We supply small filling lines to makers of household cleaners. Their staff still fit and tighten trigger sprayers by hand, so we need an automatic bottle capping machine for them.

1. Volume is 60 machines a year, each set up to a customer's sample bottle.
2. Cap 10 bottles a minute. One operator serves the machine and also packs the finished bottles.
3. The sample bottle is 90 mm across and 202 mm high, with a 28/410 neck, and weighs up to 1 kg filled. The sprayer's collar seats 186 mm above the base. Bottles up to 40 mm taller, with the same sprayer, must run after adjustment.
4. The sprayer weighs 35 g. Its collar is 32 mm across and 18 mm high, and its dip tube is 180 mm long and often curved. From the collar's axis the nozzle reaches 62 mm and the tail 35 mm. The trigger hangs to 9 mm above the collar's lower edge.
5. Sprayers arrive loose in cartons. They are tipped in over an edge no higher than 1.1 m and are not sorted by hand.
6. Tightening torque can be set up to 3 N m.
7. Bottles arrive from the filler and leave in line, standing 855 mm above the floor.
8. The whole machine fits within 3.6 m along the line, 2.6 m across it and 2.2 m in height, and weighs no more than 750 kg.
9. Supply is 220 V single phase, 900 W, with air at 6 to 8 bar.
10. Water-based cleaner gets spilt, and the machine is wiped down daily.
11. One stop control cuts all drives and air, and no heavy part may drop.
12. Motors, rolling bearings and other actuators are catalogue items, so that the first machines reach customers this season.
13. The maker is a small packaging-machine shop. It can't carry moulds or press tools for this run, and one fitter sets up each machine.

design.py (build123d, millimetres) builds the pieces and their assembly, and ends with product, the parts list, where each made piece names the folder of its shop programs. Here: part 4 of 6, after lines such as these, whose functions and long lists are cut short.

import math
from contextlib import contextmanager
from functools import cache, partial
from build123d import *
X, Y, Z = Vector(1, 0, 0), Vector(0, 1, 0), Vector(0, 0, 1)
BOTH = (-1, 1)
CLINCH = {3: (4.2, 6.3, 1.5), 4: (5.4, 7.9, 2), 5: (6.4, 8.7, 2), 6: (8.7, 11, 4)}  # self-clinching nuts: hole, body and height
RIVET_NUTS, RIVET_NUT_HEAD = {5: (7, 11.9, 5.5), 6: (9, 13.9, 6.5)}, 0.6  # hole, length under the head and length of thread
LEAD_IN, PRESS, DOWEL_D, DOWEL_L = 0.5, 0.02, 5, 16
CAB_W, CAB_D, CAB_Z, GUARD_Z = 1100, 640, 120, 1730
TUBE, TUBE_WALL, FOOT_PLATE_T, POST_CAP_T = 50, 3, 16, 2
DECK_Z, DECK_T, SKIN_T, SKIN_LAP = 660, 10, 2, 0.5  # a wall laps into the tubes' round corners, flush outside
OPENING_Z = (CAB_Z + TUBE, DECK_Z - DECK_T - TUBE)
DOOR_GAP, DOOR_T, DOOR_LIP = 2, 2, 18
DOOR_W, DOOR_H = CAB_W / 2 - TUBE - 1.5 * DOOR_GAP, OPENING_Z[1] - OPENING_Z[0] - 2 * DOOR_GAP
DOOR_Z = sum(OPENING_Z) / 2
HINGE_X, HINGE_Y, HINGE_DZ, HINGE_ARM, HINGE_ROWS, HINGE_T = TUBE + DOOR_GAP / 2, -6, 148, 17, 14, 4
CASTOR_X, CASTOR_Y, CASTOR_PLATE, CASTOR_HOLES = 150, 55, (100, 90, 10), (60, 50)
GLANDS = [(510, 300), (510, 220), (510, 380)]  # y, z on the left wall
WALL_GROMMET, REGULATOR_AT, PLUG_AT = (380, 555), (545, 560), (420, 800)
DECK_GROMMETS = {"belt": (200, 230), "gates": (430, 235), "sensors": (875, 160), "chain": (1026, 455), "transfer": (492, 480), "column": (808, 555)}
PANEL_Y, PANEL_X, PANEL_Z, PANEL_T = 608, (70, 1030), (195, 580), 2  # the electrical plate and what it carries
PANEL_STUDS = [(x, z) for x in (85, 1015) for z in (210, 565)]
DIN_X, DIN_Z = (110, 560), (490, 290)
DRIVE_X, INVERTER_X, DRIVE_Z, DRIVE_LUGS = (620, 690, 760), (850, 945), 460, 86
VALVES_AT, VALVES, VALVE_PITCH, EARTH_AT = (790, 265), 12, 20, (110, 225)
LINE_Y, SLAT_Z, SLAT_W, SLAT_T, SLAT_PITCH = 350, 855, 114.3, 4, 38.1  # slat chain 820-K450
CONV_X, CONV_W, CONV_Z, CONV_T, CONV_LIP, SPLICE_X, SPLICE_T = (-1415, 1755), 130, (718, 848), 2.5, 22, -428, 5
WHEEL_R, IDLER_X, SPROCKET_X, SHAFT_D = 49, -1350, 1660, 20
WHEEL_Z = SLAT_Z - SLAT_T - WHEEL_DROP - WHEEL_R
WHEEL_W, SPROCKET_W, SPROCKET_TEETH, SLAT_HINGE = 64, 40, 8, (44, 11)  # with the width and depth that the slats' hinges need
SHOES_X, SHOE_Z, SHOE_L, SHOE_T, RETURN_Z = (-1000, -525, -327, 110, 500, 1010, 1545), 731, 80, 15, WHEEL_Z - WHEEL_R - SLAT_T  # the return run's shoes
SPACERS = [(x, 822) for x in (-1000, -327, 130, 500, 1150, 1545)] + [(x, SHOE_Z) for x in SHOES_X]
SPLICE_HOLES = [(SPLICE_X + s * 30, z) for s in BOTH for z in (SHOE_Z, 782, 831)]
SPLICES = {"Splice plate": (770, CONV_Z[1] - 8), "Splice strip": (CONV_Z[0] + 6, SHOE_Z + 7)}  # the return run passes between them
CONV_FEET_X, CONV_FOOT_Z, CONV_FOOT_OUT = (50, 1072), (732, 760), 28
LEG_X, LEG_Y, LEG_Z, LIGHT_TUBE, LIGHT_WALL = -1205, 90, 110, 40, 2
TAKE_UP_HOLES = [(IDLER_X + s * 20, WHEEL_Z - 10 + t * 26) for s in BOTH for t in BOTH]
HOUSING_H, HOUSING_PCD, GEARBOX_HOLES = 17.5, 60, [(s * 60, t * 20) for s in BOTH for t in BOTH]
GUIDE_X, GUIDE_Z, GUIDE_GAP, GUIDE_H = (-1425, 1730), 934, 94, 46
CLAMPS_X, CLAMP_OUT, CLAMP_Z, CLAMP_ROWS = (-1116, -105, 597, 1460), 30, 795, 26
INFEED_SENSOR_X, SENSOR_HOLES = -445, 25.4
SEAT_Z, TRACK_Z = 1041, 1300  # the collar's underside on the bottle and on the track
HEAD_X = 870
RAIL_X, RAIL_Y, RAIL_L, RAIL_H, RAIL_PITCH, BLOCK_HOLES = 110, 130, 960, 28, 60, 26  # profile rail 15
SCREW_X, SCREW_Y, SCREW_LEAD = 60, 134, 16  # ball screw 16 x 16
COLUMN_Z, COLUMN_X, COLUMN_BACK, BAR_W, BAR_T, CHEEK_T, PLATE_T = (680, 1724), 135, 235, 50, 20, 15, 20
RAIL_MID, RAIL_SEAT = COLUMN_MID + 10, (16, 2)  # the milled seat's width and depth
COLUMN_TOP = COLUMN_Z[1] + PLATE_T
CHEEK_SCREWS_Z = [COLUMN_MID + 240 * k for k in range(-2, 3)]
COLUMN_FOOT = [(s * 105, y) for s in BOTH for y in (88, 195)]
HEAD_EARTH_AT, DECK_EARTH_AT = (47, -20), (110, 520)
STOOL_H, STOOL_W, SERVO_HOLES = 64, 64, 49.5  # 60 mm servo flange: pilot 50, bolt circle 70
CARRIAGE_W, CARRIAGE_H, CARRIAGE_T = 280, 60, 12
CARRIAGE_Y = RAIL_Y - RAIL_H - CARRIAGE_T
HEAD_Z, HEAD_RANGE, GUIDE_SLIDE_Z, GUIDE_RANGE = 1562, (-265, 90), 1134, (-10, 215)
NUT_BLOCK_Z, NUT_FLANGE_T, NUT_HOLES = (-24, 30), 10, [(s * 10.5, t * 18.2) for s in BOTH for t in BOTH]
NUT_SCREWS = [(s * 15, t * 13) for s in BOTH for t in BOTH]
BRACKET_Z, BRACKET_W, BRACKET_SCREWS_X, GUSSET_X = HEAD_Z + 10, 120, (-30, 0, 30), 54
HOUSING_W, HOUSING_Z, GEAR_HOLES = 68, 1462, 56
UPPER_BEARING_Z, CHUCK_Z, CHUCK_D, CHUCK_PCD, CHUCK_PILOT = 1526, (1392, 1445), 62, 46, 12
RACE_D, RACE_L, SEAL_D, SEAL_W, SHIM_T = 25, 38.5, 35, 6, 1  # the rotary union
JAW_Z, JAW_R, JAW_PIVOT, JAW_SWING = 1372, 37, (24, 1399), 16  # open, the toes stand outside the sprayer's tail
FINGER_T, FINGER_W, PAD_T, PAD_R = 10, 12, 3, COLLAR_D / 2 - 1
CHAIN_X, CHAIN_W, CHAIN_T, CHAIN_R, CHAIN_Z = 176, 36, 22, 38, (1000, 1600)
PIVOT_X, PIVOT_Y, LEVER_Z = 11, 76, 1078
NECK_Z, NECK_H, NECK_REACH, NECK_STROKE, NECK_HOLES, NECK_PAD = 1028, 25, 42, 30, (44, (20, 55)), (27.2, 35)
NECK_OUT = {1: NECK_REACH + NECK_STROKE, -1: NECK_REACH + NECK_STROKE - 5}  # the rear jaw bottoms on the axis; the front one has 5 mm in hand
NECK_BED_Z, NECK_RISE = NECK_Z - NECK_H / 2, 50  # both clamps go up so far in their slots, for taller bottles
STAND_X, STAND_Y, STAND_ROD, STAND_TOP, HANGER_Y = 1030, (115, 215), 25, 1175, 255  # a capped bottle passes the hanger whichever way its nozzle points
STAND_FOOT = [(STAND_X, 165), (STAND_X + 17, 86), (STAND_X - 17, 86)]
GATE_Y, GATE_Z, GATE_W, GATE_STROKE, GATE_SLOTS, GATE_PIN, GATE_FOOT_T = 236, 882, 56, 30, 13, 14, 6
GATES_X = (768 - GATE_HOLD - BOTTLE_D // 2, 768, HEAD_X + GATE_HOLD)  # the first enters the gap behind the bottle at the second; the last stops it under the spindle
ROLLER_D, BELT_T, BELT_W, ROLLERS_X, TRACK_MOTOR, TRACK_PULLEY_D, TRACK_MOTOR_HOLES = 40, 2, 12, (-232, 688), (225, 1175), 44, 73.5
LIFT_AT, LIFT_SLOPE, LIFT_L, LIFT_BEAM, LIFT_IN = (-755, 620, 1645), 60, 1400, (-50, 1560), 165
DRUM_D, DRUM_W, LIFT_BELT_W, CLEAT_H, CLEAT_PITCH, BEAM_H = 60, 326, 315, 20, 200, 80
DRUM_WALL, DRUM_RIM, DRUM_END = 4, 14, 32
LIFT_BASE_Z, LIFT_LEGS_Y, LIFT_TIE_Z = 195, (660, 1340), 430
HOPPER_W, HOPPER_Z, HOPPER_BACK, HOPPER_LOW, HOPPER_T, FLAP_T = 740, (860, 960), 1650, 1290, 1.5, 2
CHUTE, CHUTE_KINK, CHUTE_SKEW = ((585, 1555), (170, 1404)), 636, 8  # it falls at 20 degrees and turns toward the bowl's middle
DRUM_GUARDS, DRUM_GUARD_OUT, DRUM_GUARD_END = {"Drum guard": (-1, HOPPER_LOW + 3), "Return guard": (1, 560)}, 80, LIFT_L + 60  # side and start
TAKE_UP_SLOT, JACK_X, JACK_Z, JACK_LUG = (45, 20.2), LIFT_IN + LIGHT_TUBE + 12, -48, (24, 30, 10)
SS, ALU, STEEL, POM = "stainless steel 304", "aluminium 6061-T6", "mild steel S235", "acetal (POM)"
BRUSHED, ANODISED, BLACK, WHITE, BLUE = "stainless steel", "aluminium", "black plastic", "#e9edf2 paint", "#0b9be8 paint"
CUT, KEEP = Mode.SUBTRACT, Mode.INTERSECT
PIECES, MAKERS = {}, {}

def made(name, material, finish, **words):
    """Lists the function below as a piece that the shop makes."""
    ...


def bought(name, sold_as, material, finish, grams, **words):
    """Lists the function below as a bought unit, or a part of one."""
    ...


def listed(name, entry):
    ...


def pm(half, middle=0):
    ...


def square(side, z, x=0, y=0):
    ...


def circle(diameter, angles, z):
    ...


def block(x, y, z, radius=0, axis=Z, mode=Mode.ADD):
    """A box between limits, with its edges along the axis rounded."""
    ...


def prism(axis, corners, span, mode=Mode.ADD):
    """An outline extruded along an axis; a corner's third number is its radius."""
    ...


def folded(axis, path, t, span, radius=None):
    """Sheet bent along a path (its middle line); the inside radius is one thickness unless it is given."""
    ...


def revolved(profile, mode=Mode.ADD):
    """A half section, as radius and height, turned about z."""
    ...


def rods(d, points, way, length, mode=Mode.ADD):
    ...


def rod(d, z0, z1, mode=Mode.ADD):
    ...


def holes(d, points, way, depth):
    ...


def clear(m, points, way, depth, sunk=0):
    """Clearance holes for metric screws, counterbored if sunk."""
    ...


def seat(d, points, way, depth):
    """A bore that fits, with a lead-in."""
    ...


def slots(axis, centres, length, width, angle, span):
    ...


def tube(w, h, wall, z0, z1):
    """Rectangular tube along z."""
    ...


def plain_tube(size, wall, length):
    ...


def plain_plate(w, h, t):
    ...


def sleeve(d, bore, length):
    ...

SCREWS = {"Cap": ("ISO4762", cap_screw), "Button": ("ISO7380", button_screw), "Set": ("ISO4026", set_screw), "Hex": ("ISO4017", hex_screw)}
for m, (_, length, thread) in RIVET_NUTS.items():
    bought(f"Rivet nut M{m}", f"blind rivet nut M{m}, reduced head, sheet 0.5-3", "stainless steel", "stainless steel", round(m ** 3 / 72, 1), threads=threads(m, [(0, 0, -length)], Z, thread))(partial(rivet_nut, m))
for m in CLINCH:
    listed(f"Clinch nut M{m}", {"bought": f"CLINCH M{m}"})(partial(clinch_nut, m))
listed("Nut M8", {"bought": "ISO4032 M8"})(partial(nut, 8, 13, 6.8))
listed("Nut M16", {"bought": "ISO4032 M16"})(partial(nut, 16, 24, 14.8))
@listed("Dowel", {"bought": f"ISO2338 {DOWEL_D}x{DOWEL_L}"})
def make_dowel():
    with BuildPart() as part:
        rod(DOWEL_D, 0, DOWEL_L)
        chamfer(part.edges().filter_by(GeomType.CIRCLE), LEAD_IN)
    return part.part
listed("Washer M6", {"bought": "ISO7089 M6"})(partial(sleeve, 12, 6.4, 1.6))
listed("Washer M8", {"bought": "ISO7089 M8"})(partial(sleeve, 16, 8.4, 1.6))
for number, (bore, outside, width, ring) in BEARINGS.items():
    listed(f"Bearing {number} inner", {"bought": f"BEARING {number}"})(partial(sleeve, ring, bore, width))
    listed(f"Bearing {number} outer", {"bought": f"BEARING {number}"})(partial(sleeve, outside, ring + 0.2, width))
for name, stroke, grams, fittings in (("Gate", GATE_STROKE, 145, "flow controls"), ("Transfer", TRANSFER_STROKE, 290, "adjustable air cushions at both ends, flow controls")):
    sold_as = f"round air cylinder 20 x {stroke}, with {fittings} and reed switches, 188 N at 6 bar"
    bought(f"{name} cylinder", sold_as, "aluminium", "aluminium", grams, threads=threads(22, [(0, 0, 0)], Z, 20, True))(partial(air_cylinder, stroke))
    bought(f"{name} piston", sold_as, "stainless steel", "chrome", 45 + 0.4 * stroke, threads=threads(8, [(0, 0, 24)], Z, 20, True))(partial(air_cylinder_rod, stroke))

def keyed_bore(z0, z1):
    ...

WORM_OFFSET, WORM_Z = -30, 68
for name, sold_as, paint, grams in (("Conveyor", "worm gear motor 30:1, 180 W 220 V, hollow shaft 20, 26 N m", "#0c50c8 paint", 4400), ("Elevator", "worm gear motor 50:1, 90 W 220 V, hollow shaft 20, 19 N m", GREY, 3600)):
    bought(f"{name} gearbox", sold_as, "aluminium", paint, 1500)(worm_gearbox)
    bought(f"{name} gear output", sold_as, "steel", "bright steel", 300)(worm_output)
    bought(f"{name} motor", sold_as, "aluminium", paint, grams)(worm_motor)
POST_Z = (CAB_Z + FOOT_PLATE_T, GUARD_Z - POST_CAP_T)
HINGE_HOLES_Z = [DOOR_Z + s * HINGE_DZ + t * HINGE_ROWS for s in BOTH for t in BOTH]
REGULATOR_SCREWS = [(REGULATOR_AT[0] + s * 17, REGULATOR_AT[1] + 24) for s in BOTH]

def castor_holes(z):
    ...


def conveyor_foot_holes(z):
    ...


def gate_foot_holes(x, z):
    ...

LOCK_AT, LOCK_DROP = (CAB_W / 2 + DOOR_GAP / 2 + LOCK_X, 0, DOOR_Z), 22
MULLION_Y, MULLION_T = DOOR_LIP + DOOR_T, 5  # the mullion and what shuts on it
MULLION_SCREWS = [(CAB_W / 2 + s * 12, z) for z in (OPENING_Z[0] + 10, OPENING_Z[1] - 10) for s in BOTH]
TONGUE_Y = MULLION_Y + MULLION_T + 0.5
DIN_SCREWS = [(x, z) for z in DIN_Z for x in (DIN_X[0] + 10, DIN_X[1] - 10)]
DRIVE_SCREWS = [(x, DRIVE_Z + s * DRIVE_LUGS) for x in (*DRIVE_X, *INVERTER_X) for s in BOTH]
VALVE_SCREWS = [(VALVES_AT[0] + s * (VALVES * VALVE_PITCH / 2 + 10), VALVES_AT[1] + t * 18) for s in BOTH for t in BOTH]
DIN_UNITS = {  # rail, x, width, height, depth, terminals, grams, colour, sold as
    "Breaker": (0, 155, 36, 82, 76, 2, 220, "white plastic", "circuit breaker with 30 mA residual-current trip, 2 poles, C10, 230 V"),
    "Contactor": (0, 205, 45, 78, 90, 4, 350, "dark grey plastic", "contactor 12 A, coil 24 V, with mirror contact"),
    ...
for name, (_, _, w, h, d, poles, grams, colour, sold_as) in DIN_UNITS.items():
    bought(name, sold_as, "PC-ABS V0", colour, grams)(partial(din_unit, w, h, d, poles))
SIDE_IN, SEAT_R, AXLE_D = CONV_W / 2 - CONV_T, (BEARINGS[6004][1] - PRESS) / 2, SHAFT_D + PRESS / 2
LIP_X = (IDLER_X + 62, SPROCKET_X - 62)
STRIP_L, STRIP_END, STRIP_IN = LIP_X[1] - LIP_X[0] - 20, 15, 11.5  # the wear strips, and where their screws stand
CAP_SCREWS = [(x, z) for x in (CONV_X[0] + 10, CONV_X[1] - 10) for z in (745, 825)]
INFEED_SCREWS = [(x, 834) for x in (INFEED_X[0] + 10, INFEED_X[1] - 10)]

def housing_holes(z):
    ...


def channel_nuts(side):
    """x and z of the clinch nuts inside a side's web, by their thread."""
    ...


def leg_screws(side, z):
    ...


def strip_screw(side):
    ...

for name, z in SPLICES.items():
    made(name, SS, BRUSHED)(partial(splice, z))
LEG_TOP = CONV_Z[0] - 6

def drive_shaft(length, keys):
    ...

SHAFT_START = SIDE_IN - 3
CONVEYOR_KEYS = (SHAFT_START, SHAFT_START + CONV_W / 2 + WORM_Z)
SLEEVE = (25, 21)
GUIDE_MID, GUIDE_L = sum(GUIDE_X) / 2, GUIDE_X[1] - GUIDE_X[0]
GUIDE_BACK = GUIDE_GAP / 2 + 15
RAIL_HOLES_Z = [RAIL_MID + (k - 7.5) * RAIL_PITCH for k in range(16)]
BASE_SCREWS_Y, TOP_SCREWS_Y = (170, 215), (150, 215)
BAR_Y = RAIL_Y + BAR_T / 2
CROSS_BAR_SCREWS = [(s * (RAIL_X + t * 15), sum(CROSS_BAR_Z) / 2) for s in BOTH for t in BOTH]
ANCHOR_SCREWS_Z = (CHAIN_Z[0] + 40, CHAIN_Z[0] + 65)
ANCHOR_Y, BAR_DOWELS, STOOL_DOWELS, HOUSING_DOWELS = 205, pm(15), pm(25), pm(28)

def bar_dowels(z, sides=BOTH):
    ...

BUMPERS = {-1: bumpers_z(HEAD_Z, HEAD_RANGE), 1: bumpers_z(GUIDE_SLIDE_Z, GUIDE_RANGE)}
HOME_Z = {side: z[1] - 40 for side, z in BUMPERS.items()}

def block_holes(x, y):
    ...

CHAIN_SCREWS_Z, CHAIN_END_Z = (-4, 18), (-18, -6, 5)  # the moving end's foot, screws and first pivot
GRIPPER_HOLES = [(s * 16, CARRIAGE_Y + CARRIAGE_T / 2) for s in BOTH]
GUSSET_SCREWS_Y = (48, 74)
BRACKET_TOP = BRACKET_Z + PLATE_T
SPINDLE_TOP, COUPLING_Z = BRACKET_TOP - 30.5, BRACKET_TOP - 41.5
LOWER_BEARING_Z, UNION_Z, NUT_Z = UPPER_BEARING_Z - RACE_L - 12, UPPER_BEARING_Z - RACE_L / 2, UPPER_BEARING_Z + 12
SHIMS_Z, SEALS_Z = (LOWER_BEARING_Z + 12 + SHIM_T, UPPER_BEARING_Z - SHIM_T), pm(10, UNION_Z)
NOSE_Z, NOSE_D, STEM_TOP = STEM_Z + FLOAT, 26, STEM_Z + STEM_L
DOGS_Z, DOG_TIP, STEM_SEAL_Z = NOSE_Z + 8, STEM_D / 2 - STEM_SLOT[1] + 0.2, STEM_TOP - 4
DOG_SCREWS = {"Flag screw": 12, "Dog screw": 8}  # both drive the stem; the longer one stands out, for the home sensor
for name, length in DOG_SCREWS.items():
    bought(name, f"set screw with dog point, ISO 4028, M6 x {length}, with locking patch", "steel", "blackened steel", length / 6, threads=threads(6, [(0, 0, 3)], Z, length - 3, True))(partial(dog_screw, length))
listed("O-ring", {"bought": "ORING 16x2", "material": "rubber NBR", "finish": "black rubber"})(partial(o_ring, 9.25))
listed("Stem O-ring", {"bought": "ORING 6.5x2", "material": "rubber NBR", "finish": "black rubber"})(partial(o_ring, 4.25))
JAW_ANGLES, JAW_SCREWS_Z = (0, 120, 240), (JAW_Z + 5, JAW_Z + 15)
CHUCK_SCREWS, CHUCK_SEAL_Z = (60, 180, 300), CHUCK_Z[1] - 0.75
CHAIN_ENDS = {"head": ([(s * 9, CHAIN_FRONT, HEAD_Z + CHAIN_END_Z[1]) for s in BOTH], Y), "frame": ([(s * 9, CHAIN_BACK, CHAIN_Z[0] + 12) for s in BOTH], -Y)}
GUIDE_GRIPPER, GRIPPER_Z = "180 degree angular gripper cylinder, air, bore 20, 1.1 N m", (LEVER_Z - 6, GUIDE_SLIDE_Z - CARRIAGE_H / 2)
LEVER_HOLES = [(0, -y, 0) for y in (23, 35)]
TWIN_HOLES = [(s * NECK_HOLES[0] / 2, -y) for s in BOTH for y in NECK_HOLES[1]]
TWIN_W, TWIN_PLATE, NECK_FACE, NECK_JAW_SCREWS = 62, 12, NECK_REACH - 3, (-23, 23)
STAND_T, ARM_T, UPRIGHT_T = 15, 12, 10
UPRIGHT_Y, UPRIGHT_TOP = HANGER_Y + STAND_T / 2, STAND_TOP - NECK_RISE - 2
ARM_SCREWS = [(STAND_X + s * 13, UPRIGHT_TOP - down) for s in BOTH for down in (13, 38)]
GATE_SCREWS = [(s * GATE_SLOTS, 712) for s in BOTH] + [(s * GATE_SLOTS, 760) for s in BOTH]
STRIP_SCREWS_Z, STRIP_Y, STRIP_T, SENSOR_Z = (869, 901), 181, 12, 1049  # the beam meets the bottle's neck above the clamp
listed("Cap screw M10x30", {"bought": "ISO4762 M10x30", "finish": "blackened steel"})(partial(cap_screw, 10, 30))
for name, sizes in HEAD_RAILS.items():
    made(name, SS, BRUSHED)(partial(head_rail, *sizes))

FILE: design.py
# ---------------------------------------------------------------- Elevator: x from its middle; along the belt, z runs down from the top drum and y toward the return run

SLOPE_C, SLOPE_S = math.cos(math.radians(LIFT_SLOPE)), math.sin(math.radians(LIFT_SLOPE))
INCLINE = Plane((0, *LIFT_AT[1:]), x_dir=X, z_dir=(0, SLOPE_C, -SLOPE_S))
BEAM_X, LIFT_OUT = LIFT_IN + LIGHT_TUBE / 2, LIFT_IN + LIGHT_TUBE
LIFT_BASE_TOP, LIFT_EARTH = LIFT_BASE_Z + LIGHT_TUBE / 2, LIFT_L - 140


def on_incline(down, above):
    """y and z of a point so far down the belt and so far above the drums' line."""
    return LIFT_AT[1] + down * SLOPE_C + above * SLOPE_S, LIFT_AT[2] - down * SLOPE_S + above * SLOPE_C


def guard_screws(side, start, y):
    return [(s * BEAM_X, side * y, z) for s in BOTH for z in (start + 50, DRUM_GUARD_END - 25)]

def lift_beam(side):
    with BuildPart() as part:
        tube(LIGHT_TUBE, BEAM_H, 3, *LIFT_BEAM)
        slots(X, [(0, 0)], *TAKE_UP_SLOT, 90, pm(LIGHT_TUBE))
        if side < 0:
            holes(RIVET_NUTS[5][0], [(-LIGHT_TUBE / 2, 0, LIFT_EARTH)], X, 3)
        holes(28, [(-LIGHT_TUBE / 2, 0, LIFT_L)], X, LIGHT_TUBE)
        for face, start in DRUM_GUARDS.values():
            holes(RIVET_NUTS[5][0], [(0, y, z) for _, y, z in guard_screws(face, start, BEAM_H / 2)[:2]], -Y * face, 3)
        mounts = [(y, z) for z, y in GEARBOX_HOLES] if side < 0 else [(y, z) for z, y, _ in housing_holes(0)]
        holes(RIVET_NUTS[6][0], [(side * LIGHT_TUBE / 2, y, LIFT_L + z) for y, z in mounts], -X * side, 3)
    return part.part


@made("Left lift beam", SS, BRUSHED)
def make_left_lift_beam():
    return lift_beam(-1)


@made("Right lift beam", SS, BRUSHED)
def make_right_lift_beam():
    return lift_beam(1)


def lift_leg(y):
    """An upright, mitred to the beam's underside."""
    y0, z0 = on_incline(0, -BEAM_H / 2)
    high = z0 - (y - y0) * SLOPE_S / SLOPE_C - LIFT_BASE_TOP - 0.1
    with BuildPart() as part:
        tube(LIGHT_TUBE, LIGHT_TUBE, LIGHT_WALL, 0, high + 50)
        split(bisect_by=Plane((0, 0, high), z_dir=(0, SLOPE_S, SLOPE_C)), keep=Keep.BOTTOM)
    return part.part


@made("Tall lift leg", SS, BRUSHED)
def make_tall_lift_leg():
    return lift_leg(LIFT_LEGS_Y[0])


@made("Short lift leg", SS, BRUSHED)
def make_short_lift_leg():
    return lift_leg(LIFT_LEGS_Y[1])


@made("Lift sill", SS, BRUSHED)
def make_lift_sill():
    with BuildPart() as part:
        tube(LIGHT_TUBE, LIGHT_TUBE, LIGHT_WALL, *pm(LIFT_OUT + 28))
        holes(18, [(0, LIGHT_TUBE / 2, s * BEAM_X) for s in BOTH], -Y, LIGHT_TUBE)
    return part.part


@made("Lift runner", SS, BRUSHED)
def make_lift_runner():
    return plain_tube(LIGHT_TUBE, LIGHT_WALL, LIFT_LEGS_Y[1] - LIFT_LEGS_Y[0] - LIGHT_TUBE)


@made("Lift tie", SS, BRUSHED)
def make_lift_tie():
    with BuildPart() as part:
        tube(LIGHT_TUBE, LIGHT_TUBE, LIGHT_WALL, *pm(LIFT_IN))
        holes(RIVET_NUTS[5][0], [(0, -LIGHT_TUBE / 2, s * 130) for s in BOTH], Y, LIGHT_WALL)
    return part.part


@bought("Lift controller", "speed controller for a 90 W induction motor, 220 V, with level input", "steel", "#2c2f30 paint", 1200)
def make_lift_controller():
    with BuildPart() as part:
        block(pm(120), pm(45), (0, 100), 4)
        block(pm(138), pm(15), (0, 2))
        clear(5, [(s * 130, 0, 0) for s in BOTH], Z, 2)
        rods(26, [(70, -45, 40)], -Y, 14)
    return part.part


@made("Belt pan", SS, BRUSHED)
def make_belt_pan():
    """The bed under the loaded run."""
    y = DRUM_D / 2 - 1.2
    with BuildPart() as part:
        folded(Z, [(-LIFT_IN + 1.1, -y + 30), (-LIFT_IN + 1.1, -y), (LIFT_IN - 1.1, -y), (LIFT_IN - 1.1, -y + 30)], 2, (45, LIFT_L - 45))
    return part.part


@made("Lift skirt", SS, BRUSHED)
def make_lift_skirt():
    y = -BEAM_H / 2
    with BuildPart() as part:
        prism(X, [(y, -50), (y - 60, -75, 6), (y - 60, 900, 6), (y, 900)], pm(1))
    return part.part


def drum_guard(side, start):
    """It keeps fingers from the cleats under the hopper's edge and from the drum's nip."""
    x, y0, y1 = LIFT_IN + 2, side * (BEAM_H / 2 + RIVET_NUT_HEAD + HOPPER_T / 2), side * DRUM_GUARD_OUT
    with BuildPart() as part:
        folded(Z, [(5 - LIFT_OUT, y0), (-x, y0), (-x, y1), (x, y1), (x, y0), (LIFT_OUT - 5, y0)], HOPPER_T, (start, DRUM_GUARD_END))
        clear(5, guard_screws(side, start, BEAM_H / 2), Y * side, 3)
    return part.part


for name, (side, start) in DRUM_GUARDS.items():
    made(name, SS, BRUSHED)(partial(drum_guard, side, start))


@made("Guard end", SS, BRUSHED)
def make_guard_end():
    return plain_plate(2 * LIFT_IN - 2, 2 * DRUM_GUARD_OUT + HOPPER_T, HOPPER_T)


@made("Drum shell", SS, BRUSHED)
def make_drum_shell():
    length = DRUM_W - 2 * DRUM_RIM
    with BuildPart() as part:
        add(sleeve(DRUM_D, DRUM_D - 2 * DRUM_WALL, length))
        for z, way in ((0, Z), (length, -Z)):
            seat(DRUM_D - 6, [(0, 0, z)], way, DRUM_END - DRUM_RIM + 1)
    return part.part


def drum_end(bore):
    r = DRUM_D / 2
    with BuildPart() as part:
        revolved([*bore, (r - 0.5, 0), (r, 0.5), (r, DRUM_RIM), (r - 2.97, DRUM_RIM), (r - 2.97, DRUM_END - 1), (r - 4, DRUM_END)])
    return part.part


@made("Idler drum end", ALU, ANODISED)
def make_idler_drum_end():
    return drum_end([(17, DRUM_END), (17, 12), (SEAT_R, 12), (SEAT_R, 0.5), (21.5, 0)])


@made("Drive drum end", SS, BRUSHED)
def make_drive_drum_end():
    with BuildPart() as part:
        add(drum_end([(10, DRUM_END), (10, 0.5), (10.5, 0)]))
        keyed_bore(0, DRUM_END)
        holes(6, [(-DRUM_D / 2, 0, DRUM_RIM / 2)], X, DRUM_D / 2 - 8)
    return part.part


@made("Drum axle", SS, "ground steel")
def make_drum_axle():
    """It slides in the beams' slots; a jack screw in each end draws it up and holds it sideways."""
    with BuildPart() as part:
        rod(SHAFT_D - PRESS, *pm(JACK_X + 13))
        chamfer(part.edges().filter_by(GeomType.CIRCLE), LEAD_IN)
        holes(8, [(-SHAFT_D, 0, s * JACK_X) for s in BOTH], X, 2 * SHAFT_D)
    return part.part


@made("Jack lug", SS, BRUSHED)
def make_jack_lug():
    with BuildPart() as part:
        add(plain_plate(*JACK_LUG))
        clear(8, [(0, 0, 0)], Z, JACK_LUG[2])
    return part.part


bought("Axle shim", "shim washer DIN 988, 20 x 28 x 1.5", "steel", "bright steel", 3.5)(partial(sleeve, 28, 20.1, 1.5))
LIFT_FACE = LIFT_OUT + RIVET_NUT_HEAD
LIFT_SHAFT_X = (-LIFT_FACE - WORM_Z - 32, LIFT_FACE + HOUSING_H)
LIFT_KEYS = (32, -LIFT_SHAFT_X[0] - DRUM_W / 2 + 16)


made("Short drum sleeve", SS, BRUSHED)(partial(sleeve, *SLEEVE, LIFT_FACE + HOUSING_H - 12 - DRUM_W / 2 - 1))
made("Long drum sleeve", SS, BRUSHED)(partial(sleeve, *SLEEVE, LIFT_FACE + WORM_Z - 32 - DRUM_W / 2 - 1))


@made("Bearing keeper", SS, BRUSHED)
def make_bearing_keeper():
    with BuildPart() as part:
        add(sleeve(76, 36, SKIN_T))
        clear(6, housing_holes(0), Z, SKIN_T)
    return part.part


@made("Drum shaft", SS, "ground steel")
def make_drum_shaft():
    return drive_shaft(LIFT_SHAFT_X[1] - LIFT_SHAFT_X[0], LIFT_KEYS)


@bought("Lift belt", "PVC belt 315 x 2, 2995 long, with cleats 20 high and a hook-and-pin lacing", "PVC", "#0d4a44 plastic", 2900, flexible=True)
def make_lift_belt():
    r = DRUM_D / 2
    with BuildPart() as part:
        with BuildSketch(Plane.YZ):
            with Locations((0, LIFT_L / 2)):
                SlotCenterToCenter(LIFT_L, DRUM_D + 2 * BELT_T, rotation=90)
                SlotCenterToCenter(LIFT_L, DRUM_D, rotation=90, mode=CUT)
            with Locations(*[(s * (r + 1 + CLEAT_H / 2), z + (s + 1) * 50) for s in BOTH for z in range(4, LIFT_L - 100, CLEAT_PITCH)]):
                Rectangle(CLEAT_H + 1, 5)
        extrude(amount=LIFT_BELT_W / 2, both=True)
    return part.part


def sheet_between(corners):
    """The plane of a flat sheet whose inner face has these corners, and the corners in that plane."""
    a, b, c = (Vector(p) for p in corners[:3])
    plane = Plane(a, x_dir=b - a, z_dir=(b - a).cross(c - a))
    return plane, [tuple(plane.to_local_coords(Vector(p)))[:2] for p in corners]


HOPPER_TOP = on_incline((LIFT_AT[2] + BEAM_H / 2 * SLOPE_C - HOPPER_Z[0]) / SLOPE_S, BEAM_H / 2)
HOPPER_FOOT = on_incline(HOPPER_LOW, BEAM_H / 2 + 1.6)
HOPPER_X = (LIFT_IN + 6, HOPPER_W / 2)


def hopper_corners(side):
    """Low point, front top and rear top of the funnel on one side."""
    return [(side * HOPPER_X[0], *HOPPER_FOOT), (side * HOPPER_X[1], HOPPER_TOP[0] + 1.6 / SLOPE_S, HOPPER_Z[0]), (side * HOPPER_X[1], HOPPER_BACK, HOPPER_Z[0])]


def hopper_sheets(side):
    low, front, back = hopper_corners(side)
    return {"Hopper side": [low, front, back], "Hopper cheek": [low, (side * HOPPER_X[0], *front[1:]), front]}


def hopper_back():
    (low, _, back), (low_2, _, back_2) = hopper_corners(-1), hopper_corners(1)
    gap = lambda a, b: tuple(Vector(a) + (Vector(b) - Vector(a)) * 0.04)  # the cleats pass under its edge
    return [gap(low, back), gap(low_2, back_2), back_2, back]


def hopper_flap():
    low, _, back = (Vector(0, *corner[1:]) for corner in hopper_corners(1))
    return [tuple(low + (back - low) * share + X * s * LIFT_BELT_W / 2) for s, share in ((-1, -0.01), (1, -0.01), (1, 0.11), (-1, 0.11))]


def hopper_sheet(corners, t=HOPPER_T):
    with BuildPart() as part:
        prism(Z, [(u, v, 1) for u, v in sheet_between(corners)[1]], (0, t))
    return part.part


@made("Hopper flap", "rubber NBR", "black rubber")
def make_hopper_flap():
    """It shuts the gap under the hopper's back against sprayers, and gives way to the cleats."""
    return hopper_sheet(hopper_flap(), FLAP_T)


@made("Hopper side", SS, BRUSHED)
def make_hopper_side():
    return hopper_sheet(hopper_sheets(1)["Hopper side"])


@made("Hopper cheek", SS, BRUSHED)
def make_hopper_cheek():
    return hopper_sheet(hopper_sheets(1)["Hopper cheek"])


@made("Hopper back", SS, BRUSHED)
def make_hopper_back():
    return hopper_sheet(hopper_back())


@made("Hopper rim", SS, BRUSHED)
def make_hopper_rim():
    x, y = HOPPER_X[1] + 0.75, HOPPER_TOP[0] + 1
    with BuildPart() as part:
        folded(Z, [(-LIFT_OUT, y), (-x, y), (-x, HOPPER_BACK + 0.75), (x, HOPPER_BACK + 0.75), (x, y), (LIFT_OUT, y)], 1.5, (HOPPER_Z[0] + 0.1, HOPPER_Z[1]))
    return part.part


SKEW_C, SKEW_S = math.cos(math.radians(CHUTE_SKEW)), math.sin(math.radians(CHUTE_SKEW))
CHUTE_PLANE, CHUTE_OUTLINE = sheet_between([(s * (LIFT_OUT - 0.2) + (y - CHUTE_KINK) * SKEW_S / SKEW_C, y, z) for s, (y, z) in zip((1, -1, -1, 1), (CHUTE[1], CHUTE[1], CHUTE[0], CHUTE[0]))])
CHEEK_ENDS = [(y - CHUTE_KINK) / SKEW_C for y, _ in CHUTE]
LEVEL_SENSOR = (CHEEK_ENDS[1] + 30, CHUTE[1][1] + 58)  # it looks down on the bowl's ramp, and calls for more when that runs empty


def chute_cheek_place(side):
    return Pos(side * (LIFT_OUT + 1), CHUTE_KINK, 0) * Rot(0, 0, -CHUTE_SKEW)


def level_sensor_holes(x):
    return [(x, LEVEL_SENSOR[0] + s * SENSOR_HOLES / 2, LEVEL_SENSOR[1]) for s in BOTH]


@made("Chute", SS, "grey steel")
def make_chute():
    with BuildPart() as part:
        prism(Z, CHUTE_OUTLINE, (0, SKIN_T))
    return part.part


@made("Chute cheek", SS, BRUSHED)
def make_chute_cheek():
    """Its tab is bent to lie on the tall leg."""
    (y1, y0), ((_, z1), (_, z0)) = CHEEK_ENDS, CHUTE
    with BuildPart() as part:
        prism(X, [(y0, z0 - 4, 3), (y0 + 130, z0 + 30), (-8, 1390, 3), (-8, 1500, 5), (y1 + 5, z1 + 12, 10), (y0, z0 + 70, 10)], pm(1))
        folded(Z, [(0, -14), (0, 0), (-40 * SKEW_S, 40 * SKEW_C)], SKIN_T, (1400, 1480))
        holes(CLINCH[3][0], level_sensor_holes(-1), X, SKIN_T)
    return part.part

# ---------------------------------------------------------------- Putting it together

def at(point, z=Z, x=None):
    """A place: where a piece's origin goes, and the ways its z and x point."""
    return Location(Plane(point, x_dir=x or (Y if abs(Vector(z).X) > 0.99 else X - Vector(z) * Vector(z).X), z_dir=z))


class Line:
    """The assembly line: it notes each copy's place, body, joins and step as the copy is fitted."""

    def __init__(self):
        self.places, self.bodies, self.joins, self.steps = {}, {"frame": []}, [], []
        self.origin, self.body = Location(), "frame"

    def way(self, direction):
        return [round(c, 6) for c in (self.origin * Pos(direction)).position - self.origin.position]

    def copy(self, name, place, body=None):
        self.places.setdefault(name, []).append(self.origin * (place if isinstance(place, Location) else Pos(place)))
        copy = f"{name}-{len(self.places[name])}"
        self.bodies.setdefault(body or self.body, []).append(copy)
        return copy

    def step(self, copies, way=Z, travel=80, path=None, in_place=None):
        how = {"in_place": in_place} if in_place else {"path": [self.way(move) for move in path]} if path else {"from": self.way(way), "travel": travel}
        self.steps.append({"put": copies, **how})

    def fit(self, name, place=(0, 0, 0), way=Z, travel=80, on=None, **joins):
        """One copy in one step; weld=, press=, clamp=, glue= and rests= name what it is joined to."""
        copy = self.copy(name, place, on)
        self.step([copy], way, travel, joins.pop("path", None), joins.pop("in_place", None))
        for kind, others in joins.items():
            self.join(copy, others, kind)
        return copy

    def unit(self, parts, place=(0, 0, 0), way=Z, travel=80):
        """The parts of a bought unit in one step: each a name, or a name with its body and its place in the unit."""
        place = place if isinstance(place, Location) else Pos(place)
        copies = [self.copy(p, place) if isinstance(p, str) else self.copy(p[0], place * p[2] if len(p) > 2 else place, p[1]) for p in parts]
        self.step(copies, way, travel)
        return copies

    def join(self, copy, others, kind):
        self.joins += [[copy, other, kind] for other in ([others] if isinstance(others, str) else others)]

    def screws(self, kind, m, length, points, way, washers=False, singly=False, sunk=0):
        """Screws whose heads bear at the points and whose shanks point the given way."""
        name, (standard, maker) = f"{kind} screw M{m}x{length}", SCREWS[kind]
        if name not in PIECES:
            listed(name, {"bought": f"{standard} M{m}x{length}", "finish": "stainless steel"})(partial(maker, m, length))
        if washers:
            self.step([self.copy(f"Washer M{m}", at(p, -way)) for p in points], -way, 10 + sunk)
            points = [Vector(p) - way * 1.6 for p in points]
        copies = [self.copy(name, at(p, -way)) for p in points]
        for batch in [[copy] for copy in copies] if singly else [copies]:
            self.step(batch, -way, length + sunk + 2)
        return copies

    def clinch(self, m, points, way, sheet):
        """Self-clinching nuts that stand on a sheet the given way."""
        copies = [self.copy(f"Clinch nut M{m}", at(p, way)) for p in points]
        self.step(copies, way, 10)
        self.join(sheet, copies, "press")

    def rivet_nuts(self, m, points, way, wall):
        """Rivet nuts whose heads stand on a wall the given way."""
        copies = [self.copy(f"Rivet nut M{m}", at(p, way)) for p in points]
        self.step(copies, way, 20)
        self.join(wall, copies, "crimp")

    def dowels(self, points, way, holder):
        """Dowels that stand the given way, pressed half their length into a face at the points."""
        copies = [self.copy("Dowel", at(Vector(p) - way * DOWEL_L / 2, way)) for p in points]
        self.step(copies, way, DOWEL_L)
        self.join(holder, copies, "press")

    def earth(self, place, length, sunk=0):
        """An earth point of its own: a screw, a lug and a washer that bites through the coat."""
        with self.within(place):
            self.fit("Lock washer M5", travel=10)
            self.fit("Earth lug", (0, 0, 0.6), travel=10)
            self.screws("Button", 5, length, [(0, 0, 1.4)], -Z, sunk=sunk)

    def bearing(self, number, place, way, housing, inner_on=None, outer_on=None, travel=40):
        inner, outer = self.unit([(f"Bearing {number} inner", inner_on), (f"Bearing {number} outer", outer_on)], place, way, travel)
        self.join(outer, housing, "press")
        return inner

    @contextmanager
    def group(self, name, way=Z, travel=80, path=None):
        outer, self.steps = self.steps, []
        yield
        outer.append({"group": name, "steps": self.steps})
        self.steps = outer
        self.step([f"@{name}"], way, travel, path)

    @contextmanager
    def within(self, place=Location(), body=None):
        before = self.origin, self.body
        self.origin, self.body = self.origin * place, body or self.body
        yield
        self.origin, self.body = before

    def foot(self, parts, x, y, plate_z):
        """A levelling foot under a tapped plate, with its lock nut."""
        with self.group(f"foot at {x:.0f}, {y:.0f}, {self.origin.position.X:.0f}", -Z, 200):
            self.unit(parts, (x, y, 0))
            self.fit("Nut M16", (x, y, plate_z - 14.8), Z, 210)

    def copies(self, name):
        return [place * MAKERS[name]() for place in self.places[name]]


def build_cabinet(line):
    h, corners = TUBE / 2, [(x, y) for y in (TUBE / 2, CAB_D - TUBE / 2) for x in (TUBE / 2, CAB_W - TUBE / 2)]
    posts = []

    def ring(z):
        """Four rails between the posts: front, rear, left, right."""
        long = [line.fit("Long rail", at((TUBE, y, z), X), Y * s, weld=posts[k:k + 2]) for k, y, s in ((0, h, -1), (2, CAB_D - h, 1))]
        short = (("Hanger rail", h), ("Narrow rail", CAB_W - h / 2)) if z > DECK_Z else (("Short rail", h), ("Short rail", CAB_W - h))
        return long + [line.fit(name, at((x, TUBE, z), Y), X * BOTH[k], weld=posts[k::2]) for k, (name, x) in enumerate(short)]

    for name, (x, y) in zip(("Left post", "Right post", "Rear post", "Rear post"), corners):
        posts.append(line.fit(name, (x, y, 0)))
    low, middle = ring(CAB_Z + h), ring(DECK_Z - DECK_T - h)
    for one, (x, y) in zip(posts, corners):
        line.fit("Post foot plate", (x, y, CAB_Z), -Z, weld=one)
    castors = [(x, y) for y in (CASTOR_Y, CAB_D - CASTOR_Y) for x in (CASTOR_X, CAB_W - CASTOR_X)]
    line.fit("Floor pan", (CAB_W / 2, CAB_D / 2, OPENING_Z[0] - 7), -Z, weld=low)
    for k, (x, y) in enumerate(castors):
        line.fit("Castor plate", (x, y, CAB_Z - CASTOR_PLATE[2]), -Z, weld=low[k // 2])
    line.fit("Deck", (0, 0, DECK_Z - DECK_T), Z, 1100, weld=middle)
    ring(GUARD_Z - h)
    for one, (x, y) in zip(posts, corners):
        line.fit("Post cap", (x, y, POST_Z[1]), weld=one)
    for z, s, rail in zip(OPENING_Z, (1, -1), (low[0], middle[0])):
        line.fit("Mullion lug", at((CAB_W / 2, MULLION_Y + MULLION_T, z), Z * s, X * s), -Y, weld=rail)
    with line.group("left wall", -X):
        wall = line.fit("Left wall")
        line.clinch(5, [(SKIN_T, y, z) for y, z in REGULATOR_SCREWS], X, wall)
    line.join(wall, posts[::2], "weld")
    line.fit("Right wall", (CAB_W - SKIN_T, 0, 0), X, weld=posts[1::2])
    with line.group("rear wall", Y):
        wall = line.fit("Rear wall", (0, CAB_D - SKIN_T, 0))
        for x, z in PANEL_STUDS:
            line.fit("Panel stud", at((x, CAB_D - SKIN_T, z), -Y), -Y, weld=wall)
    line.join(wall, posts[2:], "weld")
    return corners, castors


def equip_cabinet(line, corners, castors):
    for x, y in castors:
        with line.within(Pos(x, y, CAB_Z - CASTOR_PLATE[2])):
            line.unit(["Castor fork", "Castor wheel"], way=-Z)
            line.screws("Button", 8, 12, castor_holes(-3), Z, singly=True, sunk=14)
    for x, y in corners:
        line.foot(["Steel foot", "Foot pad"], x, y, CAB_Z)
    for x, y in DECK_GROMMETS.values():
        line.fit("Grommet", (x, y, DECK_Z), press="Deck-1")
    line.earth(at((*DECK_EARTH_AT, DECK_Z - DECK_T), -Z), 10, 2 * TUBE)
    line.fit("Wall grommet", at((0, *WALL_GROMMET), -X), -X, press="Left wall-1")
    for y, z in GLANDS:
        line.fit("Cable gland", at((0, y, z), -X), -X)
        line.fit("Gland nut", at((SKIN_T, y, z), X), X)
    line.fit("Filter regulator", (0, *REGULATOR_AT), -X)
    line.screws("Button", 5, 8, [(-3, y, z) for y, z in REGULATOR_SCREWS], X)

    with line.within(Pos(0, PANEL_Y, 0)):
        with line.group("electrical plate", path=[-Y * 20, -Z * 2.5, -Y * 700]):
            plate = line.fit("Electrical plate")
            for m, points in ((4, DIN_SCREWS + DRIVE_SCREWS + VALVE_SCREWS), (5, [EARTH_AT])):
                line.clinch(m, [(x, PANEL_T, z) for x, z in points], Y, plate)
            rails = [line.fit("DIN rail", (0, 0, z), -Y) for z in DIN_Z]
            line.screws("Button", 4, 6, [(x, -1, z) for x, z in DIN_SCREWS], Y)
            for name, (row, x, *_) in DIN_UNITS.items():
                line.fit(name, (x, 0, DIN_Z[row]), -Y, snap=rails[row])
            for name, places in (("Servo drive", DRIVE_X), ("Inverter", INVERTER_X[:1]), ("Belt controller", INVERTER_X[1:])):
                for x in places:
                    line.fit(name, (x, 0, DRIVE_Z), -Y)
            line.screws("Button", 4, 8, [(x, -3, z) for x, z in DRIVE_SCREWS], Y)
            line.fit("Valve bank", (VALVES_AT[0], 0, VALVES_AT[1]), -Y)
            line.screws("Cap", 4, 25, [(x, -20, z) for x, z in VALVE_SCREWS], Y)
            line.earth(at((EARTH_AT[0], 0, EARTH_AT[1]), -Y), 8)
        line.screws("Cap", 6, 12, [(x, 0, z) for x, z in PANEL_STUDS], Y)


def fit_lock(line, leaf):
    with line.within(Pos(LOCK_AT), "door lock"):
        lock, _ = line.unit([("Door lock", "right door"), "Lock barrel"], way=-Y)
        line.join(lock, leaf, "clamp")  # by its own bracket
        line.fit("Lock tongue", way=Y, travel=20)
        line.screws("Button", 5, 8, [(0, TONGUE_Y + 3, -LOCK_DROP)], -Y)


def hang_doors(line):
    line.fit("Mullion", way=-Y)
    line.screws("Button", 6, 16, [(x, MULLION_Y, z) for x, z in MULLION_SCREWS], Y)
    for s, side in zip(BOTH, ("Left", "Right")):
        body, pin = f"{side.lower()} door", CAB_W / 2 + s * (CAB_W / 2 - HINGE_X)
        line.rivet_nuts(5, [(pin + s * HINGE_ARM, 0, z) for z in HINGE_HOLES_Z], -Y, f"{side} post-1")
        with line.within(body=body), line.group(body, -Y):
            leaf = line.fit(f"{side} door", at((CAB_W / 2 + s * (DOOR_W + DOOR_GAP) / 2, 0, DOOR_Z), Z * s, X * s))
            if s < 0:
                line.fit("Door tab", way=Y, weld=leaf)
            line.clinch(5, [(pin - s * HINGE_ARM, DOOR_T, z) for z in HINGE_HOLES_Z], Y, leaf)
            if s > 0:
                fit_lock(line, leaf)
        for t in BOTH:
            line.unit(["Hinge post leaf", ("Hinge door leaf", body)], at((pin, HINGE_Y, DOOR_Z + t * HINGE_DZ), -Z * s, -X * s), -Y)
        line.screws("Button", 5, 16, [(pin + s * HINGE_ARM, -HINGE_T, z) for z in HINGE_HOLES_Z], Y)
        with line.within(body=body):
            line.screws("Button", 5, 10, [(pin - s * HINGE_ARM, -HINGE_T, z) for z in HINGE_HOLES_Z], Y)


def conveyor_side(line, side):
    """Both channels of one side, spliced, with their nuts and the wear strip."""
    name, inward = "Front" if side < 0 else "Rear", -Y * side
    main, infeed = line.fit(f"{name} main channel"), line.fit(f"{name} infeed channel", way=-X)
    for m, points in channel_nuts(side).items():
        for sheet in (main, infeed):
            line.clinch(m, [(x, side * SIDE_IN, z) for x, z in points if (x > SPLICE_X) == (sheet == main)], inward, sheet)
    line.clinch(6, leg_screws(side, CONV_Z[0] + CONV_T), Z, infeed)
    for plate in SPLICES:
        line.fit(plate, (0, side * (SIDE_IN - SPLICE_T / 2), 0), inward)
    line.screws("Button", 6, 8, [(x, side * CONV_W / 2, z) for x, z in SPLICE_HOLES], inward)
    line.fit("Wear strip", at((LIP_X[0] + STRIP_L / 2, side * CONV_W / 2, CONV_Z[1]), Z, -X * side), X, LIP_X[1] - LIP_X[0] + 160)
    line.screws("Button", 4, 6, [strip_screw(side)], -Z, sunk=3)
    return main


def fit_housing(line, body, length, keeper=False):
    """A drive shaft runs in this bearing at one end, and in its gearbox at the other."""
    ring = line.bearing(6004, (0, 0, HOUSING_H - 12), Z, line.fit("Bearing housing"), body)
    if keeper:
        line.fit("Bearing keeper", (0, 0, HOUSING_H))
    line.screws("Cap", 6, length, housing_holes(HOUSING_H + SKIN_T * keeper), -Z)
    return ring


def build_conveyor(line):
    with line.group("conveyor", X, 2600):
        conveyor_side(line, 1)
        spacers = {(x, z): line.fit("Channel spacer", at((x, -SIDE_IN, z), Y), -Y) for x, z in SPACERS}
        line.screws("Button", 6, 12, [(x, CONV_W / 2, z) for x, z in SPACERS], -Y)
        for x in SHOES_X:
            for s in (1, -1):
                line.fit("Return shoe", (x, s * (SIDE_IN - 3 - SHOE_T / 2), 0), -Y, 140, press=spacers[x, SHOE_Z])
        with line.within(at((SPROCKET_X, -SHAFT_START, WHEEL_Z), Y, Z), "conveyor drive"), line.group("sprocket shaft", -Z, 200):
            shaft = line.fit("Conveyor shaft")
            line.fit("Key", (0, 0, CONVEYOR_KEYS[0]), X, press=shaft)
            line.fit("Sprocket", (0, 0, CONVEYOR_KEYS[0]), -Z, 100)
            line.screws("Set", 8, 16, [(28.5, 0, CONVEYOR_KEYS[0])], -X)
            for s, name in zip(BOTH, ("Short sprocket sleeve", "Long sprocket sleeve")):
                line.fit(name, at((0, 0, CONVEYOR_KEYS[0] + s * (SPROCKET_W / 2 + 0.5)), Z * s), Z * s, 160)
        with line.within(at((IDLER_X, 0, WHEEL_Z), Y)), line.group("idler", -Z, 150):
            wheel = line.fit("Idler wheel", on="conveyor idler")
            inner = [line.bearing(6004, at((0, 0, s * WHEEL_W / 2), -Z * s), Z * s, wheel, None, "conveyor idler") for s in BOTH]
            line.fit("Idler axle", (0, 0, -SIDE_IN), Z, 130, press=inner)
            for s in BOTH:
                line.fit("Idler spacer", at((0, 0, s * SIDE_IN), -Z * s), Z * s)
        line.fit("Slat chain", ((IDLER_X + SPROCKET_X) / 2, 0, WHEEL_Z), in_place="threaded")
        with line.group("front side", -Y):
            front = conveyor_side(line, -1)
            with line.within(at((SPROCKET_X, -SIDE_IN, WHEEL_Z), Y, -X)):
                line.clinch(6, housing_holes(-CONV_T), -Z, front)
                line.join(shaft, fit_housing(line, "conveyor drive", 25), "press")
        line.screws("Button", 6, 12, [(x, -CONV_W / 2, z) for x, z in SPACERS], Y)
        for s in BOTH:
            line.fit("Take-up plate", (0, s * (CONV_W / 2 + 1.5), 0), Y * s)
            line.screws("Button", 5, 8, [(x, s * (CONV_W / 2 + 3), z) for x, z in TAKE_UP_HOLES], -Y * s)
            line.screws("Cap", 8, 20, [(IDLER_X, s * (CONV_W / 2 + 3), WHEEL_Z)], -Y * s, True)
        line.fit("End cap", (CONV_X[0], 0, 0), -X)
        with line.group("outfeed cap", X, 100):
            line.fit("Dead plate", weld=line.fit("End cap", at((CONV_X[1], 0, 0), Z, -X)))
        line.fit("Infeed cover")
        for s in BOTH:
            line.screws("Button", 5, 8, [(x, s * (CONV_W / 2 + 2.1), z) for x, z in CAP_SCREWS + INFEED_SCREWS], -Y * s)
    for s in BOTH:
        for x in CONV_FEET_X:
            line.fit("Conveyor foot", at((x, s * CONV_W / 2, DECK_Z), Z, -X * s), Y * s, 40)
        line.screws("Button", 6, 12, [(x, s * (CONV_W / 2 + 4), z) for x in CONV_FEET_X for z in CONV_FOOT_Z], -Y * s)
    line.screws("Cap", 6, 12, [(x, y - LINE_Y, z) for x, y, z in conveyor_foot_holes(DECK_Z + 4)], -Z, singly=True)

    with line.within(Pos(LEG_X, 0, 0)):
        with line.group("conveyor leg", -Y, 300):
            head = line.fit("Leg head", (0, 0, LEG_TOP))
            legs = [line.fit("Conveyor leg", (0, s * LEG_Y, LEG_Z + FOOT_PLATE_T), -Z, weld=head) for s in BOTH]
            line.fit("Leg tie", at((0, LIGHT_TUBE / 2 - LEG_Y, 260), Y), X, weld=legs)
            for s, leg in zip(BOTH, legs):
                line.fit("Leg foot plate", (0, s * LEG_Y, LEG_Z), -Z, weld=leg)
            for s in BOTH:
                line.foot(["Foot stud", "Foot base"], 0, s * LEG_Y, LEG_Z)
    line.screws("Cap", 6, 16, [p for s in BOTH for p in leg_screws(s, LEG_TOP)], Z)

    with line.within(at((SPROCKET_X, CONV_W / 2, WHEEL_Z), Y, -X)):
        line.fit("Key", Pos(0, 0, WORM_Z) * Rot(0, 0, 90), Y, 30, on="conveyor drive", press=shaft)
        line.unit(["Conveyor gearbox", "Conveyor motor", ("Conveyor gear output", "conveyor drive", Rot(0, 0, 90))], travel=120)
        line.screws("Cap", 6, 16, [(x, y, 8) for x, y in GEARBOX_HOLES], -Z)


def fit_guide_rails(line):
    for side in BOTH:
        out, place = Y * side, at((GUIDE_MID, side * GUIDE_BACK, GUIDE_Z), -Z * side, X)
        with line.group(f"guide rail {side}", X, 2600):
            line.fit("Guide rail", place)
            line.fit("Guide liner", place, X, GUIDE_L)
        line.fit("Beam sensor", at((INFEED_SENSOR_X, side * GUIDE_BACK, GUIDE_Z), out), out, 20)
        for x in CLAMPS_X:
            y = side * (CONV_W / 2 + CLAMP_OUT)
            with line.within(at((x, side * CONV_W / 2, CLAMP_Z), Z, -X * side)):
                line.fit("Rail bracket", way=-Y, travel=30)
                line.screws("Button", 6, 16, [(0, -8, s * CLAMP_ROWS) for s in BOTH], Y)
            with line.group(f"rail clamp at {x}, {side}", Z, 210):
                line.fit("Rail clamp", (x, y, GUIDE_Z))
                line.fit("Rail post", (x, y, CLAMP_Z - 35), -Z, 40)
            line.fit("Rail pin", at((x, side * GUIDE_BACK, GUIDE_Z), out), out, 64)
            line.fit("Star knob", (x, y, GUIDE_Z + 26), Z, 25)
            line.fit("Star knob", at((x, y + side * 26, CLAMP_Z), out), out, 25)

def build_column(line):
    slides = ((-1, "head", HEAD_Z), (1, "tube guide", GUIDE_SLIDE_Z))
    with line.group("head column", Z, 1150):
        base = line.fit("Column base", (0, 0, DECK_Z))
        line.dowels(bar_dowels(COLUMN_Z[0]), Z, base)
        for s, name in zip(BOTH, ("Left rail bar", "Right rail bar")):
            line.fit("Column cheek", (s * (COLUMN_X + CHEEK_T / 2), 0, 0), X * s)
            line.screws("Cap", 6, 25, [(s * (COLUMN_X + CHEEK_T), y, DECK_Z + PLATE_T / 2) for y in BASE_SCREWS_Y], -X * s)
            line.dowels(bar_dowels(COLUMN_Z[1], [s]), Z, line.fit(name, (s * RAIL_X, 0, 0), path=[Z * 12, -Y * 80]))
            line.screws("Cap", 6, 25, [(s * (COLUMN_X + CHEEK_T), BAR_Y, z) for z in CHEEK_SCREWS_Z], -X * s)
            line.fit("Profile rail", (s * RAIL_X, RAIL_Y, RAIL_MID), -Y)
            line.screws("Cap", 4, 16, [(s * RAIL_X, RAIL_Y - 9.7, z) for z in RAIL_HOLES_Z], Y)
            for _, body, z in slides[::-1]:
                line.fit("Rail block", (s * RAIL_X, RAIL_Y, z), Z, COLUMN_Z[1] - z + 40, on=body)
            for z in BUMPERS[s]:
                line.fit("Bumper", at((s * (RAIL_X - BAR_W / 2), BAR_Y, z), -X * s), -X * s, 15)
            line.fit("Home switch", at((s * (RAIL_X - 6), RAIL_Y + BAR_T, HOME_Z[s]), Y, X * s), Y, 20)
            line.screws("Cap", 3, 12, [(s * (RAIL_X - 6), RAIL_Y + BAR_T + 6, HOME_Z[s])], -Y)
        spindles = {}
        for s, body, z in slides:
            with line.within(Pos(s * SCREW_X, SCREW_Y, 0), body):
                ring = line.bearing(6000, (0, 0, COLUMN_Z[0] - 8), Z, base, f"{body} screw", "frame")
                with line.group(f"{body} ball screw", path=[Z * 12, -Y * 120]):
                    spindles[s], _ = line.unit([("Ball screw", f"{body} screw"), ("Ball nut", None, Pos(0, 0, z + NUT_BLOCK_Z[1]))])
                    line.fit("Nut block", (0, 0, z), -Z, z - DECK_Z + 40)
                    line.screws("Cap", 4, 20, [(x, y, z + NUT_BLOCK_Z[1] + NUT_FLANGE_T) for x, y in NUT_HOLES], -Z)
                line.join(spindles[s], ring, "press")  # a slide fit, in which the screw floats 1.5 mm
        top = line.fit("Column top", (0, 0, COLUMN_Z[1]))
        line.screws("Cap", 6, 30, [(s * (COLUMN_X + CHEEK_T / 2), y, COLUMN_TOP) for s in BOTH for y in TOP_SCREWS_Y], -Z)
        for s, body, z in slides:
            turning = f"{body} screw"
            with line.within(Pos(s * SCREW_X, SCREW_Y, COLUMN_TOP)):
                line.join(spindles[s], [line.bearing(6001, (0, 0, z), Z, top, turning, travel=60) for z in (-16, -8)], "press")
                line.fit("Lock nut M12", on=turning)
                line.dowels([(x, 0, 0) for x in STOOL_DOWELS], Z, top)
                line.fit("Motor stool")
                coupled = line.fit("Screw coupling", (0, 0, 15), on=turning, clamp=spindles[s])
                *_, shaft = line.unit(["Slide servo", "Slide encoder cap", ("Slide servo shaft", turning)], (0, 0, STOOL_H))
                line.join(coupled, shaft, "clamp")
                line.screws("Cap", 5, 80, square(SERVO_HOLES, STOOL_H + 8), -Z)
        line.fit("Cross bar", way=Y)
        line.screws("Cap", 6, 25, [(x, RAIL_Y + BAR_T + 15, z) for x, z in CROSS_BAR_SCREWS], -Y, True)
        line.fit("Clamp shelf", way=-Y, travel=120)
        line.screws("Cap", 6, 20, [(s * 22, RAIL_Y + BAR_T + 7.5, NECK_BED_Z - 6.5) for s in BOTH], -Z, sunk=7)
        fit_neck_clamp(line, 1)
    line.screws("Cap", 8, 20, [(x, y, COLUMN_Z[0] - 9) for x, y in COLUMN_FOOT], -Z, singly=True, sunk=9)
    return slides


def fit_neck_clamp(line, side):
    body = "rear clamp" if side > 0 else "front clamp"
    with line.within(at((0, side * NECK_OUT[side], NECK_Z), Z, -X * side)):
        line.unit(["Neck cylinder", ("Neck slide", body)], travel=30)
        line.screws("Cap", 4, 30, [(x, y, NECK_H / 2 - 4.5) for x, y in TWIN_HOLES], -Z, singly=True, sunk=5)
        with line.within(body=body):
            jaw = line.fit("Neck jaw", way=Y, travel=20)
            line.screws("Cap", 4, 20, [(x, NECK_FACE - 15, 0) for x in NECK_JAW_SCREWS], -Y)
            line.fit("Neck pad", way=Y, travel=20, glue=jaw)


def fit_carriages(line, slides):
    for (s, body, z), name in zip(slides, ("Head carriage", "Guide carriage")):
        with line.within(Pos(0, 0, z), body):
            if s > 0:
                with line.group("guide carriage", -Y):
                    line.fit(name)
                    with line.within(Pos(0, 0, -z)):
                        fit_tube_guide(line)
            else:
                line.fit(name, way=-Y)
            line.screws("Cap", 4, 12, [p for t in BOTH for p in block_holes(t * RAIL_X, CARRIAGE_Y + 4.5)], Y)
            line.screws("Cap", 5, 14, [(s * SCREW_X + x, CARRIAGE_Y + 5.5, z) for x, z in NUT_SCREWS], Y)
    with line.within(body="head"):
        with line.group("capping head", -Y, 150):
            build_head(line)
        line.screws("Cap", 6, 25, [(x, CARRIAGE_Y + CARRIAGE_T, BRACKET_Z + PLATE_T / 2) for x in BRACKET_SCREWS_X], -Y)
        line.fit("Chain bracket", (0, 0, HEAD_Z), X, 30)
        line.screws("Cap", 4, 8, [(CARRIAGE_W / 2 + 2, CARRIAGE_Y + CARRIAGE_T / 2, HEAD_Z + z) for z in CHAIN_SCREWS_Z], -X)
    line.fit("Chain anchor", way=X, travel=30)
    line.screws("Cap", 5, 10, [(COLUMN_X + CHEEK_T + 2, ANCHOR_Y, z) for z in ANCHOR_SCREWS_Z], -X)
    for name, (body, (points, way)) in zip(("Chain end", "Drag chain"), CHAIN_ENDS.items()):
        with line.within(Pos(CHAIN_X, 0, 0), body):
            line.fit(name, way=X)
            line.screws("Button", 4, 8, [Vector(p) - way * 2 for p in points], way)


def fit_tube_guide(line):
    pivots = [(body, Pos(s * PIVOT_X, PIVOT_Y, LEVER_Z) * Rot(0, 0, s * 90), s) for s, body in zip(BOTH, ("left guide finger", "right guide finger"))]
    line.unit(["Guide gripper", *[("Guide lever", body, place) for body, place, _ in pivots]], way=-Z)
    line.screws("Cap", 5, 35, [(x, y, GRIPPER_Z[0] + 6) for x, y in GRIPPER_HOLES], Z)
    for body, place, s in pivots:
        with line.within(place, body):
            line.fit("Guide finger", at((0, 0, -5), Z * s, X * s), -Z, 30)
            line.screws("Button", 4, 20, [(x, y, -10) for x, y, _ in LEVER_HOLES], Z)


def build_head(line):
    housing = line.fit("Spindle housing")
    for shim, way in zip(SHIMS_Z, (-Z, Z)):
        line.fit("Shaft seal", at(Z * shim - way * SEAL_W, way), way, 70, press=housing)
        line.fit("Seal shim", at(Z * shim, way), way, 70)
    lower = line.bearing(6004, (0, 0, LOWER_BEARING_Z), -Z, housing, "spindle")
    with line.within(body="spindle"):
        with line.group("spindle with stem", -Z, 130):
            shaft = line.fit("Spindle")
            for z in SEALS_Z:
                line.fit("O-ring", (0, 0, z), in_place="opened")  # stretched over the shaft
            line.fit("Float spring", (0, 0, STEM_TOP), -Z, 60)
            with line.within(body="chuck float"), line.group("chuck stem", -Z, 50):
                line.fit("Chuck stem")
                line.fit("Stem O-ring", (0, 0, STEM_SEAL_Z), in_place="opened")
            for name, way in zip(DOG_SCREWS, (X, -X)):
                line.fit(name, at(way * DOG_TIP + Z * DOGS_Z, way), way, 15)
        line.fit("Seal race", (0, 0, UPPER_BEARING_Z - RACE_L), travel=100)
        line.join(shaft, [lower, line.bearing(6004, (0, 0, UPPER_BEARING_Z), Z, housing, None, "head", 70)], "press")
        line.fit("Lock nut M20", (0, 0, NUT_Z))
        coupled = line.fit("Spindle coupling", (0, 0, COUPLING_Z), clamp=shaft)
    line.fit("Air elbow", at((HOUSING_W / 2, 0, UNION_Z), X, Y), X, 20)
    line.fit("Spindle sensor", at((HOUSING_W / 2, 0, DOGS_Z), X), X, 25)
    line.dowels([(x, 0, BRACKET_Z) for x in HOUSING_DOWELS], Z, housing)
    line.fit("Spindle bracket")
    line.earth(at((*HEAD_EARTH_AT, BRACKET_TOP), Z, Y), 10)
    for s in BOTH:
        line.fit("Bracket gusset", (s * GUSSET_X, 0, BRACKET_Z), -Z)
    line.screws("Cap", 5, 30, [(s * GUSSET_X, y, BRACKET_TOP) for s in BOTH for y in GUSSET_SCREWS_Y], -Z)
    *_, output = line.unit(["Spindle gearbox", "Spindle servo", ("Spindle gear output", "spindle")], (0, 0, BRACKET_TOP))
    line.join(coupled, output, "clamp")
    line.screws("Cap", 5, 40, square(GEAR_HOLES, BRACKET_TOP + 8), -Z)
    jaws = [(f"jaw {k + 1}", Rot(0, 0, a)) for k, a in enumerate(JAW_ANGLES)]
    with line.within(body="chuck float"):  # the screws of chuck and fingers go in with thread locker
        with line.group("chuck with seal", -Z):
            line.unit(["Chuck", *[("Chuck jaw", *jaw) for jaw in jaws]])
            line.fit("O-ring", (0, 0, CHUCK_SEAL_Z), travel=10)
        line.screws("Cap", 4, 55, circle(CHUCK_PCD, CHUCK_SCREWS, CHUCK_Z[0] + 6), Z)
    for body, place in jaws:
        with line.within(place, body):
            finger = line.fit("Chuck finger", way=X, travel=30)
            line.screws("Button", 5, 16, [(JAW_R + FINGER_T, 0, z) for z in JAW_SCREWS_Z], -X)
            line.fit("Finger pad", at((PAD_R, 0, TRACK_Z + 8), X, Z), -Z, 30, glue=finger)


def build_clamp_stand(line):
    with line.group("front neck clamp", path=[Z * 75, -X * 15, -Y * 500]):
        base = line.fit("Stand base", (0, 0, DECK_Z))
        posts = [line.fit("Stand rod", (STAND_X, y, 0), weld=base) for y in STAND_Y]
        top = line.fit("Stand top", (0, 0, STAND_TOP), weld=posts)
        line.fit("Stand hanger", way=Y, weld=top)
        with line.group("clamp arm", Y):
            line.fit("Arm upright", weld=line.fit("Clamp arm"))
        line.screws("Cap", 8, 25, [(x, UPRIGHT_Y + UPRIGHT_T, z) for x, z in ARM_SCREWS], -Y, True)
        with line.within(Pos(HEAD_X, LINE_Y, 0)):
            fit_neck_clamp(line, -1)
    line.screws("Cap", 8, 25, [(x, y, DECK_Z + STAND_T) for x, y in STAND_FOOT], -Z, True)


def build_gates(line):
    for k, x in enumerate(GATES_X):
        with line.within(Pos(x, 0, 0)):
            line.fit("Gate foot", way=-Y)
            line.screws("Cap", 6, 16, gate_foot_holes(0, DECK_Z + GATE_FOOT_T), -Z)
            with line.group(f"gate {k + 1}", Z, 250):
                line.fit("Gate plate")
                line.unit(["Gate cylinder", ("Gate piston", f"gate {k + 1}")], at((0, GATE_Y, GATE_Z), Y), -Y)
                line.fit("Gate pin", at((0, GATE_Y + 24, GATE_Z), Y), Y, on=f"gate {k + 1}")
                if k:
                    line.fit("Sensor strip", (-GATE_W / 2, 0, 0), -X)
                    line.screws("Button", 5, 20, [(-GATE_W / 2 - STRIP_T, GATE_Y + 6, z) for z in STRIP_SCREWS_Z], X)
                    line.fit("Photo sensor", at((-GATE_W / 2 - STRIP_T, STRIP_Y, SENSOR_Z), -X, Z), -X)
                    line.screws("Cap", 3, 16, [(-GATE_W / 2 - STRIP_T - 11, STRIP_Y, SENSOR_Z + s * SENSOR_HOLES / 2) for s in BOTH], X)
            line.screws("Cap", 6, 20, [(sx, GATE_Y - GATE_FOOT_T, z) for sx, z in GATE_SCREWS], Y, True)
